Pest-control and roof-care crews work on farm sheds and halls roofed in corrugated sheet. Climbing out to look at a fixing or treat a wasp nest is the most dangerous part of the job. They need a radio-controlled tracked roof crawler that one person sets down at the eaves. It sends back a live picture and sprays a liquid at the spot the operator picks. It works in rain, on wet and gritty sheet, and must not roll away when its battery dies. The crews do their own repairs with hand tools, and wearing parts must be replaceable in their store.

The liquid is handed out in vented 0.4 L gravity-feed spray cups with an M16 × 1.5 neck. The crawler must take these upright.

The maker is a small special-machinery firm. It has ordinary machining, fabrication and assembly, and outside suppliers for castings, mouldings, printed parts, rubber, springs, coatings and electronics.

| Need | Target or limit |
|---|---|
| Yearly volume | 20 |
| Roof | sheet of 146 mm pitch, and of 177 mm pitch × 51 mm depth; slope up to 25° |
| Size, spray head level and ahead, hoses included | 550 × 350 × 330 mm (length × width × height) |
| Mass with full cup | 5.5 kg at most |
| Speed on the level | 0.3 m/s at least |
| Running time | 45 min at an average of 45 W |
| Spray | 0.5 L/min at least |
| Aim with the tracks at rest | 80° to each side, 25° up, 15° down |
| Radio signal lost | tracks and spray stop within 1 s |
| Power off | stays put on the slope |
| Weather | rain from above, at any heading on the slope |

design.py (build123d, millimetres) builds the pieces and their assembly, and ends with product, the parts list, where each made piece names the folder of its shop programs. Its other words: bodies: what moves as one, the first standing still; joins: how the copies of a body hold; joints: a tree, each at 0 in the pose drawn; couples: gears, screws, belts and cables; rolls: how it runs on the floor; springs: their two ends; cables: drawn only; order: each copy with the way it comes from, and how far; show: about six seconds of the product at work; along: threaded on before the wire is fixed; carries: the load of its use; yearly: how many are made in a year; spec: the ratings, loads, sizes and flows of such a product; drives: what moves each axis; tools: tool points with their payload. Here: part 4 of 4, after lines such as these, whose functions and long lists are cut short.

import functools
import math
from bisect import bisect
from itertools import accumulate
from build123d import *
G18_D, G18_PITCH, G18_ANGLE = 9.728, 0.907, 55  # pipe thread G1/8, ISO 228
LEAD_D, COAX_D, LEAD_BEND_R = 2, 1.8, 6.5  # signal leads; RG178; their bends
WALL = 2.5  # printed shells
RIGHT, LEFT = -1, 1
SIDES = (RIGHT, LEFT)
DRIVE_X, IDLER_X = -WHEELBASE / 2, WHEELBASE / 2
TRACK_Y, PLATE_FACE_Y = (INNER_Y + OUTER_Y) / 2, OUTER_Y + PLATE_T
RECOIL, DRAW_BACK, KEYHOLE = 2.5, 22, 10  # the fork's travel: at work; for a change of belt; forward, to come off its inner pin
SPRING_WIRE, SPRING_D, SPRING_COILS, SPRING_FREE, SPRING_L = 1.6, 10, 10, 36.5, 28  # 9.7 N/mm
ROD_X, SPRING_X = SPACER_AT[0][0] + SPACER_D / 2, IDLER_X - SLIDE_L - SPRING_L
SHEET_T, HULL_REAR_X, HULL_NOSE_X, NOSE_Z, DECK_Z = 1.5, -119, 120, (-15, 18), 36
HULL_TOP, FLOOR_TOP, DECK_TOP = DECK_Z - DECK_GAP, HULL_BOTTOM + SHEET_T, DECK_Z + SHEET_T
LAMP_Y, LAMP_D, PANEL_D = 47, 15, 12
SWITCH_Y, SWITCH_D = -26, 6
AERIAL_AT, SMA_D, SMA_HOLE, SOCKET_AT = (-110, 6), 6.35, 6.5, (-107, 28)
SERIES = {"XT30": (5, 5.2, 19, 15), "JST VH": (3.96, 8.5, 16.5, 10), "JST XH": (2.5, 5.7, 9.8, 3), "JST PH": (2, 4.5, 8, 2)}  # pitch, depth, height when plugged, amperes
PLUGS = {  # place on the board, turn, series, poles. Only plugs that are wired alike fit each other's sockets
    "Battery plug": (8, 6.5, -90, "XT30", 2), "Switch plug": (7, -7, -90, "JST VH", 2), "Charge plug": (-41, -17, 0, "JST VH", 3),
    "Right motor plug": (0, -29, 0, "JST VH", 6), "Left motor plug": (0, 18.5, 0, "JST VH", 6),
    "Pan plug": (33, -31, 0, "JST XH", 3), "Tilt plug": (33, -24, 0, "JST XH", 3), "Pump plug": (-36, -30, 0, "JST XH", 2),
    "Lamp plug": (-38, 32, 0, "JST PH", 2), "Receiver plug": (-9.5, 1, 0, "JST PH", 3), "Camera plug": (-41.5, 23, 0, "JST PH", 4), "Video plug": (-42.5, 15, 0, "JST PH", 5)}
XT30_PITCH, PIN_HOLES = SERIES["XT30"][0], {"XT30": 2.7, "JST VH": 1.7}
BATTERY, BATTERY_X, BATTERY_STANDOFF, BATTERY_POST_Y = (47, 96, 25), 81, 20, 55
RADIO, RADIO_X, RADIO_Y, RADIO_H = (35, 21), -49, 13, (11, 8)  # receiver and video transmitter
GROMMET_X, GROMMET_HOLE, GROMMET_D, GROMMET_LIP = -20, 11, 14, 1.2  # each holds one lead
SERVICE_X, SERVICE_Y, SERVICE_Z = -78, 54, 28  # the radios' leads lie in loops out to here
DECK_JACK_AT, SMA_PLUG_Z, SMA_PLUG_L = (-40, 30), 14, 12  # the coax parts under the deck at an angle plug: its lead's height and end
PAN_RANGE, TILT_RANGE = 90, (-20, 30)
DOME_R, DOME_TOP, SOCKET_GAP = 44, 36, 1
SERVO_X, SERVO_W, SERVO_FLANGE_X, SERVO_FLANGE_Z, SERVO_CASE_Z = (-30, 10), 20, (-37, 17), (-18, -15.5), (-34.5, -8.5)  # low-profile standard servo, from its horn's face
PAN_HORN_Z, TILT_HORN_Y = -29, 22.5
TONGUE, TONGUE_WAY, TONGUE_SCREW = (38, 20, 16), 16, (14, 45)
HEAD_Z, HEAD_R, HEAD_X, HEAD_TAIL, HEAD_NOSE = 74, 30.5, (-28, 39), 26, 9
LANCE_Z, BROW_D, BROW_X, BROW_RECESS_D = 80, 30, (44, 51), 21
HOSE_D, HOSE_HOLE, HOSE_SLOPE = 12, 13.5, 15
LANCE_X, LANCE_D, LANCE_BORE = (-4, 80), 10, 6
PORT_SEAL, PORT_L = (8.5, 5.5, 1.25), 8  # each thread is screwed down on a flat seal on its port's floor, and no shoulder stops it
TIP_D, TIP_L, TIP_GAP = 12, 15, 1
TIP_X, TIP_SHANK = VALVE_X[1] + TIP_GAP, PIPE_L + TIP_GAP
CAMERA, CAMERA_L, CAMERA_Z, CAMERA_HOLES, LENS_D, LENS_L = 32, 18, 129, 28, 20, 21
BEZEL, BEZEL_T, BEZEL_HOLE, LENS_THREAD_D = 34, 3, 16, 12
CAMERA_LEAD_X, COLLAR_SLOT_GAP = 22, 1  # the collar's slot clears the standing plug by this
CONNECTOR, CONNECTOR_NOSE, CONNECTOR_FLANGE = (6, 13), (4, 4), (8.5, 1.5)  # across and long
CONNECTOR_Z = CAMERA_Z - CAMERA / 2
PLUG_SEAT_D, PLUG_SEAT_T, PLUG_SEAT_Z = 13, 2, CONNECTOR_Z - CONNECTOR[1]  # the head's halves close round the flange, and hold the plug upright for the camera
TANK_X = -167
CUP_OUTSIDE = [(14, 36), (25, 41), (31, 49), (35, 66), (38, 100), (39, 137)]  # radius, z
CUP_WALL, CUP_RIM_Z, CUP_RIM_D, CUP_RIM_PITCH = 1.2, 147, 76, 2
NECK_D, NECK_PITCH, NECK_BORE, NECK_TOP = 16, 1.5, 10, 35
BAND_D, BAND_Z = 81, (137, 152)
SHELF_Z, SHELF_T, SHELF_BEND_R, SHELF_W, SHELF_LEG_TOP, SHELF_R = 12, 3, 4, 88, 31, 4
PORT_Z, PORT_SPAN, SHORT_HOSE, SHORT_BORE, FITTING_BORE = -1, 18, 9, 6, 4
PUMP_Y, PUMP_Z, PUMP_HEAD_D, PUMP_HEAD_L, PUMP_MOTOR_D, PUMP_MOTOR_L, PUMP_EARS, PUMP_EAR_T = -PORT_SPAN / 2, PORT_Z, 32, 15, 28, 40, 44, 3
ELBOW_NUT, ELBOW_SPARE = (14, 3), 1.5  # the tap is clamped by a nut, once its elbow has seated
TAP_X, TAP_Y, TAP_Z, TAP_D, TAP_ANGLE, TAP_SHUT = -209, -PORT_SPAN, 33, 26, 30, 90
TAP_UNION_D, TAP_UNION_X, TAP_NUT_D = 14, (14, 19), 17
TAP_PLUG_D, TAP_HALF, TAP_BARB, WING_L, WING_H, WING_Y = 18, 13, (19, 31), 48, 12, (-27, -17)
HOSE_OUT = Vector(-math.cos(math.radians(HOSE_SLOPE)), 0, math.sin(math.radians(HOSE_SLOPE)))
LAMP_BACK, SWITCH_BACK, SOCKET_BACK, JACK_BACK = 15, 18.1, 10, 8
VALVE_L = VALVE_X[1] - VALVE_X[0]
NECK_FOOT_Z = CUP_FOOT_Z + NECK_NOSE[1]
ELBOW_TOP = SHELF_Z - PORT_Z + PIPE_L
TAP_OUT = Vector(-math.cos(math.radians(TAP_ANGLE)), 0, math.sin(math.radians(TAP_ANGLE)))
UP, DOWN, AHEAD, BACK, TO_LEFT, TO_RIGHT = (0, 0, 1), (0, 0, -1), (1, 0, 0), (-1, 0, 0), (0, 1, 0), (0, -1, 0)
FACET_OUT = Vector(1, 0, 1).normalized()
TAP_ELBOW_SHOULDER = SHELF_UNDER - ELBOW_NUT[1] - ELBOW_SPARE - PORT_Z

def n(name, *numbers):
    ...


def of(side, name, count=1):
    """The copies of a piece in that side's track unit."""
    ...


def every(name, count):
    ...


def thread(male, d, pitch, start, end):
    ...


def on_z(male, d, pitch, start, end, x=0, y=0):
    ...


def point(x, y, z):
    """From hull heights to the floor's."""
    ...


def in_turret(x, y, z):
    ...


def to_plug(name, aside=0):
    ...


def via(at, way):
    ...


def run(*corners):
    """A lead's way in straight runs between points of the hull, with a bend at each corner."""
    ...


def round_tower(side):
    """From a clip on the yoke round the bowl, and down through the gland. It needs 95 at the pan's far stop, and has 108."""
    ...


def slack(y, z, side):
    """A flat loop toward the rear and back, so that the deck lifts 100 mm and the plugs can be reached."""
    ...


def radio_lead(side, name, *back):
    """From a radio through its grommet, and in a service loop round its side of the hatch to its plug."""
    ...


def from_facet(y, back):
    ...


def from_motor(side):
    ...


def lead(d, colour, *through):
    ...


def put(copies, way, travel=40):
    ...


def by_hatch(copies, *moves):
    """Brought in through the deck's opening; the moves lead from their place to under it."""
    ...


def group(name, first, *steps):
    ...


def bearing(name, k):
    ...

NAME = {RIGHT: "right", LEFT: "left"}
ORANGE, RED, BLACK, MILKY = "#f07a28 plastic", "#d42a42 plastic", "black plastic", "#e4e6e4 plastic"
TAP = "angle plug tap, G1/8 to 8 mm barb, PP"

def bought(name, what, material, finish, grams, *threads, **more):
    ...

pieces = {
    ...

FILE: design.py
    **bought("Camera", "board camera 32 x 32, 12 V 0.8 W, sealed, M12 mount, with a socket for its lead", "ABS", "#1e2a20 plastic", 18, on_z(False, LENS_THREAD_D, 0.5, CAMERA_L + 7, CAMERA_L)),
    **bought("Camera connector", "sealed round push-in plug with a moulded flange, 3 poles, 1 A", "TPU", "black rubber", 0.6),
    **bought("Lens", "camera lens 2.8 mm, M12 x 0.5", "glass", BLACK, 7, on_z(True, LENS_THREAD_D, 0.5, 1, 7)),
    **bought("Grommet", "slit grommet for a hole of 11 in sheet of 1.5, for one lead of 2", "rubber EPDM", "black rubber", 0.6),
    **bought("Lead gland", "slit two-hole cable gland seal 13 x 7, for two leads of 2, EPDM 40 Shore A", "rubber EPDM", "black rubber", 1),
    **bought("Drain grommet", "grommet for a hole of 11 in sheet of 1.5, for tube of 7", "rubber EPDM", "black rubber", 0.5),
    # Each plug is one piece with its socket: the socket is soldered to the board, and the plug pulls out with its lead
    **{k: v for name, (*_, series, poles) in PLUGS.items() for k, v in bought(
        name, f"{series} plug in its socket, {poles} poles, {SERIES[series][3]} A", "PA6", "#e8c020 plastic" if series == "XT30" else "white plastic", round(0.07 * SERIES[series][3] * poles, 1)).items()},
    **bought("Pump", "diaphragm pump 12 V 8 W, 1 L/min at open flow, with built-in bypass relief valve set to 2.5 bar, 6 mm barbs", "PP", BLACK, 110),
    **bought("Tank elbow", "swivel elbow G1/8 to 6 mm barb, with its sealing ring", "acetal (POM)", BLACK, 4, on_z(True, G18_D, G18_PITCH, SHELF_Z - PORT_Z, ELBOW_TOP)),
    **bought("Tap elbow", "swivel elbow G1/8, long thread, to 6 mm barb", "acetal (POM)", BLACK, 4, on_z(True, G18_D, G18_PITCH, TAP_ELBOW_SHOULDER, ELBOW_TOP)),
    **bought("Elbow nut", "lock nut G1/8", "brass", "brass", 2, on_z(False, G18_D, G18_PITCH, 0, ELBOW_NUT[1])),
    **bought("Port seal", "flat seal 8.5 x 5.5 x 1.25, EPDM", "rubber EPDM", "black rubber", 0.05),
    **bought("Suction hose", "braided PVC hose 6 x 9, 10 bar, 24 long", "PVC", "clear", 1.1, tube=SHORT_HOSE),
    **bought("Pressure hose", "braided PVC hose 6 x 9, 10 bar, 66 long", "PVC", "clear", 3, tube=SHORT_HOSE),
    **bought("Spray hose", "braided PVC hose 8 x 12, 10 bar, 570 long", "PVC", "clear", 1.4, tube=HOSE_D),  # one hose: this piece is its end on the lance, and the first of the cables the rest
    **bought("Small hose clamp", "ear clamp 9 mm, stainless", "stainless steel 304", "steel", 0.8),
    **bought("Hose clamp", "ear clamp 12 mm, stainless", "stainless steel 304", "steel", 1),
    **bought("Tap", TAP, "PP", "#22a884 plastic", 11, on_z(False, G18_D, G18_PITCH, SHELF_Z - TAP_Z, SHELF_Z - TAP_Z + PORT_L),
             thread(True, TAP_UNION_D, 1, TAP_OUT * TAP_UNION_X[1], TAP_OUT * TAP_UNION_X[0])),
    **bought("Union nut", "union nut M14 x 1 for hose 8 x 12, PP", "PP", "#22a884 plastic", 1, on_z(False, TAP_UNION_D, 1, *TAP_UNION_X)),
    **bought("Tap handle", TAP, "PP", "#22a884 plastic", 9),
    **bought("Strainer", "strainer washer 14 x 10 x 2, EPDM with stainless gauze", "rubber EPDM", "black rubber", 0.4),
    **bought("Cup", "gravity-feed spray cup 0.4 L, M16 x 1.5 neck, PP", "PP", MILKY, 41, on_z(True, NECK_D, NECK_PITCH, NECK_FOOT_Z, NECK_TOP), on_z(True, CUP_RIM_D, CUP_RIM_PITCH, CUP_RIM_Z, BAND_Z[0])),
    **bought("Cup lid", "vented spray cup lid 76 mm, PP", "PP", MILKY, 10),
    **bought("Cup collar", "spray cup screw collar 76 x 2, PP", "PP", BLACK, 10, on_z(False, CUP_RIM_D, CUP_RIM_PITCH, BAND_Z[0] + 0.5, CUP_RIM_Z)),
    **bought("Anti-drip valve", "anti-drip check valve 0.3 bar, G1/8 both ends, PP", "PP", "#7cc83c plastic", 7,
             on_z(False, G18_D, G18_PITCH, 0, PORT_L), on_z(False, G18_D, G18_PITCH, VALVE_L, VALVE_L - PORT_L))}

bodies = {"frame": ["Tray-1"]}
joins = [*([nut, "Tray-1", "press"] for nut in every("Pump nut", 2) + every("Bracket nut", 2) + every("Bracket stud", 2) + every("Board standoff", 4) + every("Battery standoff", 2)),
         *([standoff, "Rim-1", "press"] for standoff in every("Deck standoff", 8)), *([nut, "Tank bracket-1", "press"] for nut in every("Skid nut", 2)),
         # TIG from outside, in a jig, in short runs from side to side until each seam is closed; the root under the battery is dressed flat
         ["Rim-1", "Tray-1", "weld"], *([f"Inner plate {NAME[s]}-1", sheet, "weld"] for s in SIDES for sheet in ("Tray-1", "Rim-1")),
         *([insert, "Cover-1", "press"] for insert in every("Cover insert", 5)), *([insert, "Head right-1", "press"] for insert in every("Head insert", 5)),
         ["Camera connector-1", "Camera-1", "press"],
         ["Collar insert-1", "Head left-1", "press"], ["Pivot insert-1", "Yoke-1", "press"],
         ["Pan bearing inner-1", "Pan spindle-1", "press"],
         ["Pan bearing outer-1", "Turret well-1", "glue"], ["Tilt bearing outer-1", "Dome-1", "glue"],  # epoxy, left to cure with the joint screwed together, which lines the ring up
         ["Spray hose-1", "Lance-1", "press"], ["Hose clamp-1", "Spray hose-1", "crimp"],
         ["Receiver-1", "Deck-1", "glue"], ["Video transmitter-1", "Deck-1", "glue"], ["Battery pad-1", "Battery clamp-1", "glue"],
         *([f"{name}-1", "Controller board-1", "solder"] for name in PLUGS),
         *([clamp, hose, "crimp"] for hose, clamps in (("Suction hose-1", (1, 2)), ("Pressure hose-1", (3, 4))) for clamp in n("Small hose clamp", *clamps)),
         *([hose, barb, "press"] for hose, elbow in (("Suction hose-1", "Tank elbow-1"), ("Pressure hose-1", "Tap elbow-1")) for barb in (elbow, "Pump-1"))]
joints, couples, springs, drives, inner_sides, tracks = [], [], [], [], [], []
for side in SIDES:
    word, out, inward = NAME[side], (0, side, 0), (0, -side, 0)
    k = SIDES.index(side) + 1
    (drive_wheel, idler_wheel), wheel_screws, spacer_screws = of(side, "Wheel", 2), of(side, "Wheel screw", 8), of(side, "Spacer screw", 4)
    pins, locks, nuts, sleeves = (of(side, name, 2) for name in ("Guide pin", "Lock screw", "Spring nut", "Bearing sleeve"))
    bodies[f"{word} drive wheel"] = [drive_wheel, f"Drive hub-{k}", f"Motor shaft-{k}", f"Set screw-{k}", f"Drive bearing inner-{k}", *wheel_screws[:4]]
    bodies[f"{word} fork"] = [f"Tension slide-{k}", f"Idler axle-{k}", *sleeves, *of(side, "Idler bearing inner", 2), f"Dome washer-{k}", f"Axle nut-{k}"]
    bodies[f"{word} idler wheel"] = [idler_wheel, f"Idler hub-{k}", *of(side, "Idler bearing outer", 2), *wheel_screws[4:]]
    joins += [[f"Tread-{k}", f"Belt-{k}", "glue"], [f"Shaft seal-{k}", f"Motor pad-{k}", "press"], [f"Motor pad-{k}", f"Inner plate {word}-1", "glue"],  # the pad is bedded on flange sealant
              [f"Drive bearing inner-{k}", f"Drive hub-{k}", "press"], *([ring, f"Idler hub-{k}", "press"] for ring in of(side, "Idler bearing outer", 2))]
    joints += [{"name": f"{word} drive", "type": "hinge", "on": "frame", "moves": f"{word} drive wheel", "at": point(DRIVE_X, side * TRACK_Y, 0), "axis": TO_LEFT},
               {"name": f"{word} recoil", "type": "slide", "on": "frame", "moves": f"{word} fork", "at": point(IDLER_X, side * TRACK_Y, 0), "axis": AHEAD, "range": [-RECOIL, 0]},  # the belt ends it at 0
               {"name": f"{word} idler", "type": "hinge", "on": f"{word} fork", "moves": f"{word} idler wheel", "at": point(IDLER_X, side * TRACK_Y, 0), "axis": TO_LEFT}]
    couples += [{"follows": f"{word} idler", "drive": f"{word} drive", "between": [idler_wheel, drive_wheel], "belt": f"Belt-{k}"}]
    springs += [{"copy": f"Track spring-{k}", "from": ["frame", point(SPRING_X, side * TRACK_Y, 0)], "to": [f"{word} fork", point(SPRING_X + SPRING_L, side * TRACK_Y, 0)]}]
    drives += [{"joint": f"{word} drive", "by": [f"Gearmotor-{k}", f"Motor shaft-{k}"], "rated": 1.5, "peak": 2.2, "speed": 480, "brake": True}]
    inner_sides += [
        group(f"{word} shoe", f"Shoe-{k}", put(f"Spacer-{k}", inward), put(f"Offset spacer-{k}", out), put(f"Spring rod-{k}", AHEAD, 15),
              *(put(name, AHEAD, 60) for name in (*nuts, f"Spring washer-{k}", f"Track spring-{k}"))),
        put(f"@{word} shoe", out, 20), by_hatch(spacer_screws[0], (0, -35 * side, 0)), put(spacer_screws[1], inward, 12), put(pins[0], out, 10), by_hatch(locks[0], (0, -35 * side, 0))]
    tracks += [
        group(f"{word} motor", f"Motor pad-{k}", put(f"Shaft seal-{k}", out, 10), put([f"Gearmotor-{k}", f"Motor shaft-{k}"], inward)),
        by_hatch(f"@{word} motor", (0, -5 * side, 0), (3, 0, 5), (0, -38 * side, 0), (35, 0, 0)), put(of(side, "Motor screw", 4), out, 20),
        group(f"{word} drive hub", f"Drive hub-{k}", put(bearing("Drive", k), out, 12)),
        put(f"@{word} drive hub", out), {"put": [f"Set screw-{k}"], "path": [[25, 0, 0], [0, side * 60, 0]]}, put(drive_wheel, out), put(wheel_screws[:4], out, 30),
        group(f"{word} idler", f"Idler hub-{k}", put(bearing("Idler", 2 * k - 1), inward, 12), put(sleeves[0], out, 30), put(bearing("Idler", 2 * k), out, 12),
              put(idler_wheel, out), put(wheel_screws[4:], out, 30)),
        group(f"{word} fork", f"Tension slide-{k}", put(f"@{word} idler", AHEAD, 60), put(f"Idler axle-{k}", inward, 75), put(sleeves[1], out, 35)),
        {"put": [f"@{word} fork"], "path": [[KEYHOLE, 0, 0], [0, side * 60, 0]]},
        # The spring's nuts are run back to the shoe, and the fork by DRAW_BACK; the track is laid over the wheels; the nuts then set the spring to SPRING_L.
        {"put": [f"Belt-{k}"], "in_place": "wound"}, put(f"Tread-{k}", out, 50),  # the two are bonded beforehand, and go on as one
        put(f"Bearing holder-{k}", out, 12), group(f"{word} outer side", f"Outer plate {word}-1", put(pins[1], inward, 10), put(locks[1], out, 12)),
        put(f"@{word} outer side", out, 45), put(spacer_screws[2:], out, 15), put(of(side, "Holder screw", 4), out, 12), put(f"Dome washer-{k}", out, 25), put(f"Axle nut-{k}", out, 20)]
bodies["yoke"] = ["Yoke-1", "Pan spindle-1", "Servo horn-1", "Pan bearing inner-1", "Servo-2", "Pivot insert-1", "Pivot screw-1", "Tilt bearing inner-1", *every("Pan horn screw", 4), *n("Servo screw", 5, 6, 7, 8)]
bodies["head"] = ["Dome-1", "Servo horn-2", "Tilt bearing outer-1", "Head right-1", "Head left-1", "Collar-1", "Collar insert-1", "Collar screw-1", "Camera-1", "Camera bezel-1", "Lens-1",
                  "Camera connector-1", "Grommet-3",
                  "Lance-1", "Spray hose-1", "Hose clamp-1", "Root bush-1", "Anti-drip valve-1", "Nozzle tip-1", *n("Port seal", 2, 3),
                  *every("Tilt horn screw", 4), *every("Head insert", 5), *every("Head screw", 3), *every("Neck screw", 2), *every("Camera screw", 4)]
bodies["tap handle"] = ["Tap handle-1"]
joints += [
    # The yoke's lug stops the pan 5 degrees past its range. 2 degrees past either end of the tilt's, a lug of the dome meets the yoke.
    {"name": "pan", "type": "hinge", "on": "frame", "moves": "yoke", "at": in_turret(0, 0, 0), "axis": UP, "range": [-PAN_RANGE, PAN_RANGE]},
    {"name": "tilt", "type": "hinge", "on": "yoke", "moves": "head", "at": in_turret(0, 0, 0), "axis": TO_RIGHT, "range": list(TILT_RANGE)},
    {"name": "tap", "type": "hinge", "on": "frame", "moves": "tap handle", "at": point(TAP_X, TAP_Y, TAP_Z), "axis": TO_LEFT, "range": [0, TAP_SHUT], "holds_by": ["Tap-1", "Tap handle-1"]}]
drives += [{"joint": joint, "by": [f"Servo-{k}", f"Servo horn-{k}"], "rated": 0.5, "peak": 1.5, "speed": 60, "brake": False}  # the speed is the controller's
           for k, joint in enumerate(("pan", "tilt"), 1)]

order = [  # each lead is threaded and plugged in as its piece goes on, and the hose meets the tap last
    group("tray", "Tray-1", put(every("Pump nut", 2) + every("Bracket nut", 2), AHEAD, 10), put(every("Bracket stud", 2), AHEAD, 15)),
    group("rim", "Rim-1", put(every("Deck standoff", 8), DOWN, 10)),
    group("tub", "@tray", put("@rim", (1, 0, 1), 30), put("Inner plate right-1", TO_RIGHT, 20), put("Inner plate left-1", TO_LEFT, 20)),
    {"put": ["@tub"]}, put(every("Board standoff", 4) + every("Battery standoff", 2), DOWN, 25), put(every("Drain grommet", 2), DOWN, 10),
    put("Power lamp-1", FACET_OUT, 20), by_hatch("Panel nut-1", FACET_OUT * -16, (-40, 0, 0)), by_hatch("Main switch-1", FACET_OUT * -16, (-40, 0, 0)), put("Switch nut-1", FACET_OUT, 14),
    *inner_sides, *tracks,
    put("Charge socket-1", UP, 15), by_hatch("Panel nut-2", (0, 0, -12), (45, 0, 0)), by_hatch("Aerial jack-1", (0, 0, -12), (45, 0, 0)), put("Jack nut-1", UP, 12),
    group("battery", "Battery clamp-1", put("Battery pad-1", DOWN, 12), put("Battery-1", DOWN, 15)),
    by_hatch("@battery", (0, 0, 1), (-23, 0, 0)), put(every("Battery screw", 2), UP, 15),
    group("board", "Controller board-1", put([f"{name}-1" for name in PLUGS], UP, 15)), put("@board", UP, 70), put(every("Board screw", 4), UP, 15),
    group("pump", "Pump-1", put("Pump gasket-1", AHEAD, 45)), put("@pump", BACK, 50), put(every("Pump screw", 2), BACK, 15),
    group("suction line", "Suction hose-1", put("Small hose clamp-1", BACK, 10), put("Small hose clamp-2", AHEAD, 10)),
    group("pressure line", "Pressure hose-1", put("Small hose clamp-3", BACK, 10), put("Small hose clamp-4", AHEAD, 10)),
    group("tap elbow", "Tap elbow-1", put("Elbow nut-1", UP, 15)),
    group("tank shelf", "Tank bracket-1", put(every("Skid nut", 2), UP, 10),
          put(["Tap-1", "Tap handle-1"], UP, 20), put("Port seal-1", DOWN, 15), put("@tap elbow", DOWN, 15), put("Union nut-1", TAP_OUT, 20),
          put("Tank seat-1", UP, 40), put(every("Seat screw", 3), DOWN, 15), put("Tank elbow-1", DOWN, 15), put("@suction line", AHEAD, 15), put("@pressure line", AHEAD, 15)),
    put("@tank shelf", BACK, 40), put(every("Bracket screw", 2), BACK, 10), put(every("Stud nut", 2), BACK, 10), put("Tail skid-1", DOWN, 25), put(every("Skid screw", 2), DOWN, 15),
    group("right shell", "Head right-1", put(every("Head insert", 5), TO_LEFT, 12)),
    group("left shell", "Head left-1", put("Collar insert-1", TO_LEFT, 10)),
    group("nozzle", "Anti-drip valve-1", put("Port seal-2", BACK, 12), put("Port seal-3", AHEAD, 12), put("Nozzle tip-1", AHEAD, 12)),
    group("lance", "Lance-1", put("Spray hose-1", BACK, 22), put("Hose clamp-1", AHEAD, 100), put("Root bush-1", AHEAD, 45), put("@nozzle", AHEAD, 12)),
    group("cover", "Cover-1", put(every("Cover insert", 5), DOWN, 10)),
    group("spindle", "Pan spindle-1", put(bearing("Pan", 1), DOWN, 18)),
    group("yoke", "Yoke-1", put("Pivot insert-1", TO_RIGHT, 10)),
    group("dome", "Dome-1", put(bearing("Tilt", 1), TO_RIGHT, 12)),
    group("deck", "Deck-1", put(every("Grommet", 2), UP, 10), put(["Receiver-1", "Video transmitter-1"], UP, 15),
          put("Aerial jack-2", UP, 15), put("Jack nut-2", DOWN, 12), put("Cover gasket-1", UP, 15)),
    group("turret", "Turret well-1", put("@spindle", UP, 30), put(["Servo-1", "Servo horn-1"], DOWN, 55), put(n("Servo screw", 1, 2, 3, 4), DOWN, 35),
          put("@yoke", UP, 30), put(every("Pan horn screw", 4), UP, 25), put(["Servo-2", "Servo horn-2"], TO_LEFT, 45), put(n("Servo screw", 5, 6, 7, 8), TO_LEFT, 20),
          put("Lead gland-1", DOWN, 15), put("@dome", UP, 40), put("Grommet-3", UP, 10), put(every("Tilt horn screw", 4), TO_LEFT, 25), put("Pivot screw-1", TO_RIGHT, 22),
          put("Well gasket-1", UP, 80), put("@deck", UP, 80), put("@cover", UP, 70), put([*every("Well screw", 4), "Cover screw-1"], DOWN, 15),
          put("@right shell", TO_RIGHT, 30), put("Camera connector-1", TO_LEFT, 15), put("@lance", TO_LEFT, 30), put("@left shell", TO_LEFT, 30),
          put(every("Head screw", 3) + every("Neck screw", 2), TO_LEFT, 40),
          put("Collar-1", AHEAD, 120), put("Collar screw-1", TO_LEFT, 12),
          put("Camera-1", UP, 50), put("Camera bezel-1", AHEAD, 15), put(every("Camera screw", 4), BACK, 30), put("Lens-1", AHEAD, 12),
          put("Coax plug-1", DOWN, 10)),  # with the deck held over the hull
    put("Deck gasket-1", UP, 15), put("@turret", UP, 80), put(every("Deck screw", 8), UP, 15), put("Aerial-1", UP, 12),
    put("Strainer-1", UP, 25), put("Cup-1", UP, 25), put("Cup lid-1", UP, 12), put("Cup collar-1", UP, 40)]

# Rails. Pack: 11.1 V 4 Ah, 20 A, through its XT30 lead, the 10 A blade fuse F1 and the main switch, which is the stop and cuts every drive.
#   12 V (switched pack), 9 A at most: both bridges and the converter; the pump behind F4 (1.1 A); camera, video transmitter and lamp behind F3 (0.5 A).
#   5 V (LM2596 on the board), 3 A: the controller module; both servos behind F5 (3 A); receiver and encoders behind F6 (0.5 A).
#   The charging socket reaches the pack ahead of the switch, through the blocking diode D3 and F2 (3 A): its pins are dead without a charger.
# Right and left gearmotor: each a bridge of four transistors behind a 2.6 A resettable fuse (F20, F30). Drivers U2 and U3 charge each gate through a resistor
#   and empty it through a diode, which gives the dead time. Filtered shunts go to A1 and A7, and the controller holds the current to 2.9 A.
#   Six-core lead on a 10 A plug, with the encoder's supply and channels (to D2, A0 and D3, D4). The worm is the brake.
# Pan and tilt servo: 5 V, 1.4 A at stall, pulses from D9 and D10, three-core leads; the tilt lead loops round the pan bearing.
# Pump: 0.7 A, low-side transistor Q1 from A3, with a freewheel diode, twin lead. Through the nozzle it gives 0.6 L/min at 1.7 bar.
# Camera: 12 V and video in one three-core lead down the neck, with a plug at each end; the board passes both to the transmitter, whose pigtail ends at a jack in the deck.
#   A coax plugs in under it, and runs to the aerial's jack. With the deck lifted 100, every lead between deck and hull still has 25 or more to spare.
# Receiver: 5 V, pulse train to D8; without it the controller stops tracks and pump. Pack voltage: divider to A2.
# A lead of several cores is drawn as one cable
TAP_END = Vector(TAP_X, TAP_Y, TAP_Z) + TAP_OUT * TAP_BARB[0]
COAX_Z, PIGTAIL_Z = DECK_Z - SMA_PLUG_Z, DECK_TOP + 15
cables = [
    {"d": HOSE_D, "finish": "#d8dcd4 plastic", "through": [  # the spray hose
        via(tuple(TAP_END), tuple(TAP_OUT)), via((-302, -6, 136), UP), via((-278, -3, 202), (2, 0, 2.2)), via((-222, 0, 222), AHEAD), via((-120, 0, 182), (0.84, 0, -0.54)),
        ["head", in_turret(HEAD_X[0] - HEAD_TAIL, 0, LANCE_Z + 7), tuple(-HOSE_OUT)], ["head", in_turret(LANCE_X[0], 0, LANCE_Z), AHEAD]]},
    *(lead(2.6, colour, via((66 + y, BATTERY[1] / 2, -14), TO_LEFT), via((54, 60 + y, -14), BACK), via((32, 59 + y, -14), (-1, -0.2, 0)),  # they pass outside the left spout
           via((16 - y, 43, -11), (-0.3, -1, 0.3)), via((2 - y / 2, 28 + y, -1), (-1, -0.4, 0.7)), via((-15 - y / 2, 18 + y, 13 + y / 2), (-0.6, -1, 0.4)), to_plug("Battery plug", y))
      for colour, y in (("red", -XT30_PITCH / 2), ("black", XT30_PITCH / 2))),
    *(lead(2.6, "red", from_facet(SWITCH_Y + y, SWITCH_BACK), via((88, -29 + y, 11.5), (-1, -0.7, 0)), via((44, -53 + y, 14), BACK), via((4, -39.5 + y, 19), (-1, 0.6, 0)),
           via((-15 + y, -19 + y, 16), (-0.5, 1, -0.4)), to_plug("Switch plug", y)) for y in (2, -2)),
    lead(2, "black", from_facet(LAMP_Y, LAMP_BACK), via((82, LAMP_Y, 13), BACK), via((38, 53, 15), BACK), via((-20, 46, 16), (-1, -0.2, 0)), via((-52, 36, 8), (-1, -0.3, -0.4)), to_plug("Lamp plug")),
    lead(4, "black", from_motor(RIGHT), via((20, -44, 3), TO_LEFT), via((5, -33, 6.5), (-1, -0.1, 0.2)), via((-13, -33, 14), (-1, 0.2, 0.15)), to_plug("Right motor plug")),
    lead(4, "black", from_motor(LEFT), via((19, 46, 0), (0, -1, 0.5)), via((6, 36, 6), (-1, 0, 0.2)), via((-18, 31, 16), (-1, -0.9, 0.2)), to_plug("Left motor plug")),

    lead(2, "black", ["frame", in_turret(-5, -SERVO_X[1], PAN_HORN_Z + SERVO_CASE_Z[0] + 5), TO_RIGHT], via((22, -19, -3), (-1, 0, 0.6)), via((-4, -16, 7), (-1, 0.1, 0.2)),
         *slack(-12, 25, -1), via((-30, -34, 22), (1, -0.1, -0.2)), via((-4, -34, 4), (1, 0.2, -0.4)), to_plug("Pan plug")),
    lead(2, "black", ["yoke", in_turret(SERVO_X[1], TILT_HORN_Y + SERVO_CASE_Z[0] + 5, 0), AHEAD], *round_tower(RIGHT), via((4, -1.5, 2), BACK), via((-18, -1, 12), (-1, 0, 0.7)),
         *slack(-2, 21, -1), via((-30, -20, 20), (1, -0.1, -0.2)), via((-5, -24, 4), (1, 0, -0.4)), to_plug("Tilt plug")),
    lead(2, "black", *(["head", in_turret(CAMERA_LEAD_X, 0, z), DOWN] for z in (CONNECTOR_Z + CONNECTOR_NOSE[1], PLUG_SEAT_Z - PLUG_SEAT_T)),
         ["head", in_turret(19, -9, LANCE_Z + 3), DOWN],
         ["head", in_turret(10, -6, 66), (-1, 0.4, -0.6)], ["head", in_turret(0, 0, DOME_TOP + TONGUE[2] + GROMMET_LIP), DOWN], ["head", in_turret(0, 0, DOME_TOP - WALL), DOWN],
         ["yoke", in_turret(8, 8, 20), (1, 0.6, 0)], ["yoke", in_turret(25, 12, 16), (1, 0, -0.8)],  # slack for the whole tilt
         *round_tower(LEFT), via((4, 3, 2), (-1, 0.3, 0)), via((-16, 2, 13), (-1, 0.1, 1)), *slack(9, 21, 1), via((-48, 26, 13), DOWN), via((-57, 24, 5), (-1, 0, -0.2)), to_plug("Camera plug")),
    radio_lead(RIGHT, "Receiver plug", (SERVICE_X, 4)), radio_lead(LEFT, "Video plug", (SERVICE_X, 40), (-52, 40), (-52, 15)),
    lead(COAX_D, "#b08050", *run((-56, RADIO_Y, DECK_TOP + RADIO_H[1]), (-56, RADIO_Y, PIGTAIL_Z), (*DECK_JACK_AT, PIGTAIL_Z), (*DECK_JACK_AT, DECK_Z + JACK_BACK))),
    lead(COAX_D, "#b08050", *run((DECK_JACK_AT[0] + SMA_PLUG_L, DECK_JACK_AT[1], COAX_Z), (-6, DECK_JACK_AT[1], COAX_Z), (-6, 58, COAX_Z), (-86, 58, COAX_Z),
                                 (-86, AERIAL_AT[1], COAX_Z), (-96, AERIAL_AT[1], 18), (*AERIAL_AT, 18), (*AERIAL_AT, HULL_TOP - JACK_BACK))),
    lead(2, "red", via((HULL_REAR_X + PUMP_MOTOR_L, -17, PUMP_Z + 6), AHEAD), via((-68, -25, 6), (0.6, -1, 0)), to_plug("Pump plug")),
    lead(2.5, "red", via((*SOCKET_AT, HULL_TOP - SOCKET_BACK), DOWN), via((-94, 22, 15), (1, -0.6, 0)), via((-72, -4, 14), (0.4, -1, 0)), to_plug("Charge plug"))]

TIP_AT = in_turret(TIP_X + TIP_L, 0, LANCE_Z)
product = {
    "name": "Tracked roof crawler with spray turret",
    "yearly": 20,
    "pieces": pieces, "bodies": bodies, "joins": joins, "joints": joints, "couples": couples, "springs": springs, "drives": drives, "cables": cables, "order": order,
    "rolls": {"along": AHEAD, "wheels": [[f"{NAME[s]} drive", of(s, "Wheel", 2)[0]] for s in SIDES]},
    "tools": [{"on": "Nozzle tip-1", "at": TIP_AT, "payload_kg": 0.05}],  # the filled hose and the jet's recoil
    "carries": [{"on": ["Cup-1"], "newtons": 4}],  # a full tank
    "show": [{"move": {"roll": 250}, "seconds": 1.5}, {"move": {"pan": 60, "tilt": 25}, "seconds": 1.2}, {"move": {"pan": -60, "tilt": -20}, "seconds": 2},
             {"move": {"pan": 0, "tilt": 0}, "seconds": 1}, {"move": {"roll": 0}, "seconds": 1.5}],
    "spec": {"grams": 3700,
             "volts": 11.1, "watts": 45, "run_hours": 0.75,
             "flows": [{"of": "water", "bar": 2.5, "in": point(TANK_X, 0, CUP_OUTSIDE[0][1]), "out": point(*(TAP_END + TAP_OUT * 10)), "open": {"tap": 0}, "shut": {"tap": TAP_SHUT}, "bore": 3},
                       {"of": "water", "bar": 2.5, "in": in_turret(LANCE_X[0] + 2, 0, LANCE_Z), "out": in_turret(TIP_X + TIP_L - 2, 0, LANCE_Z), "bore": 0.8}]}}
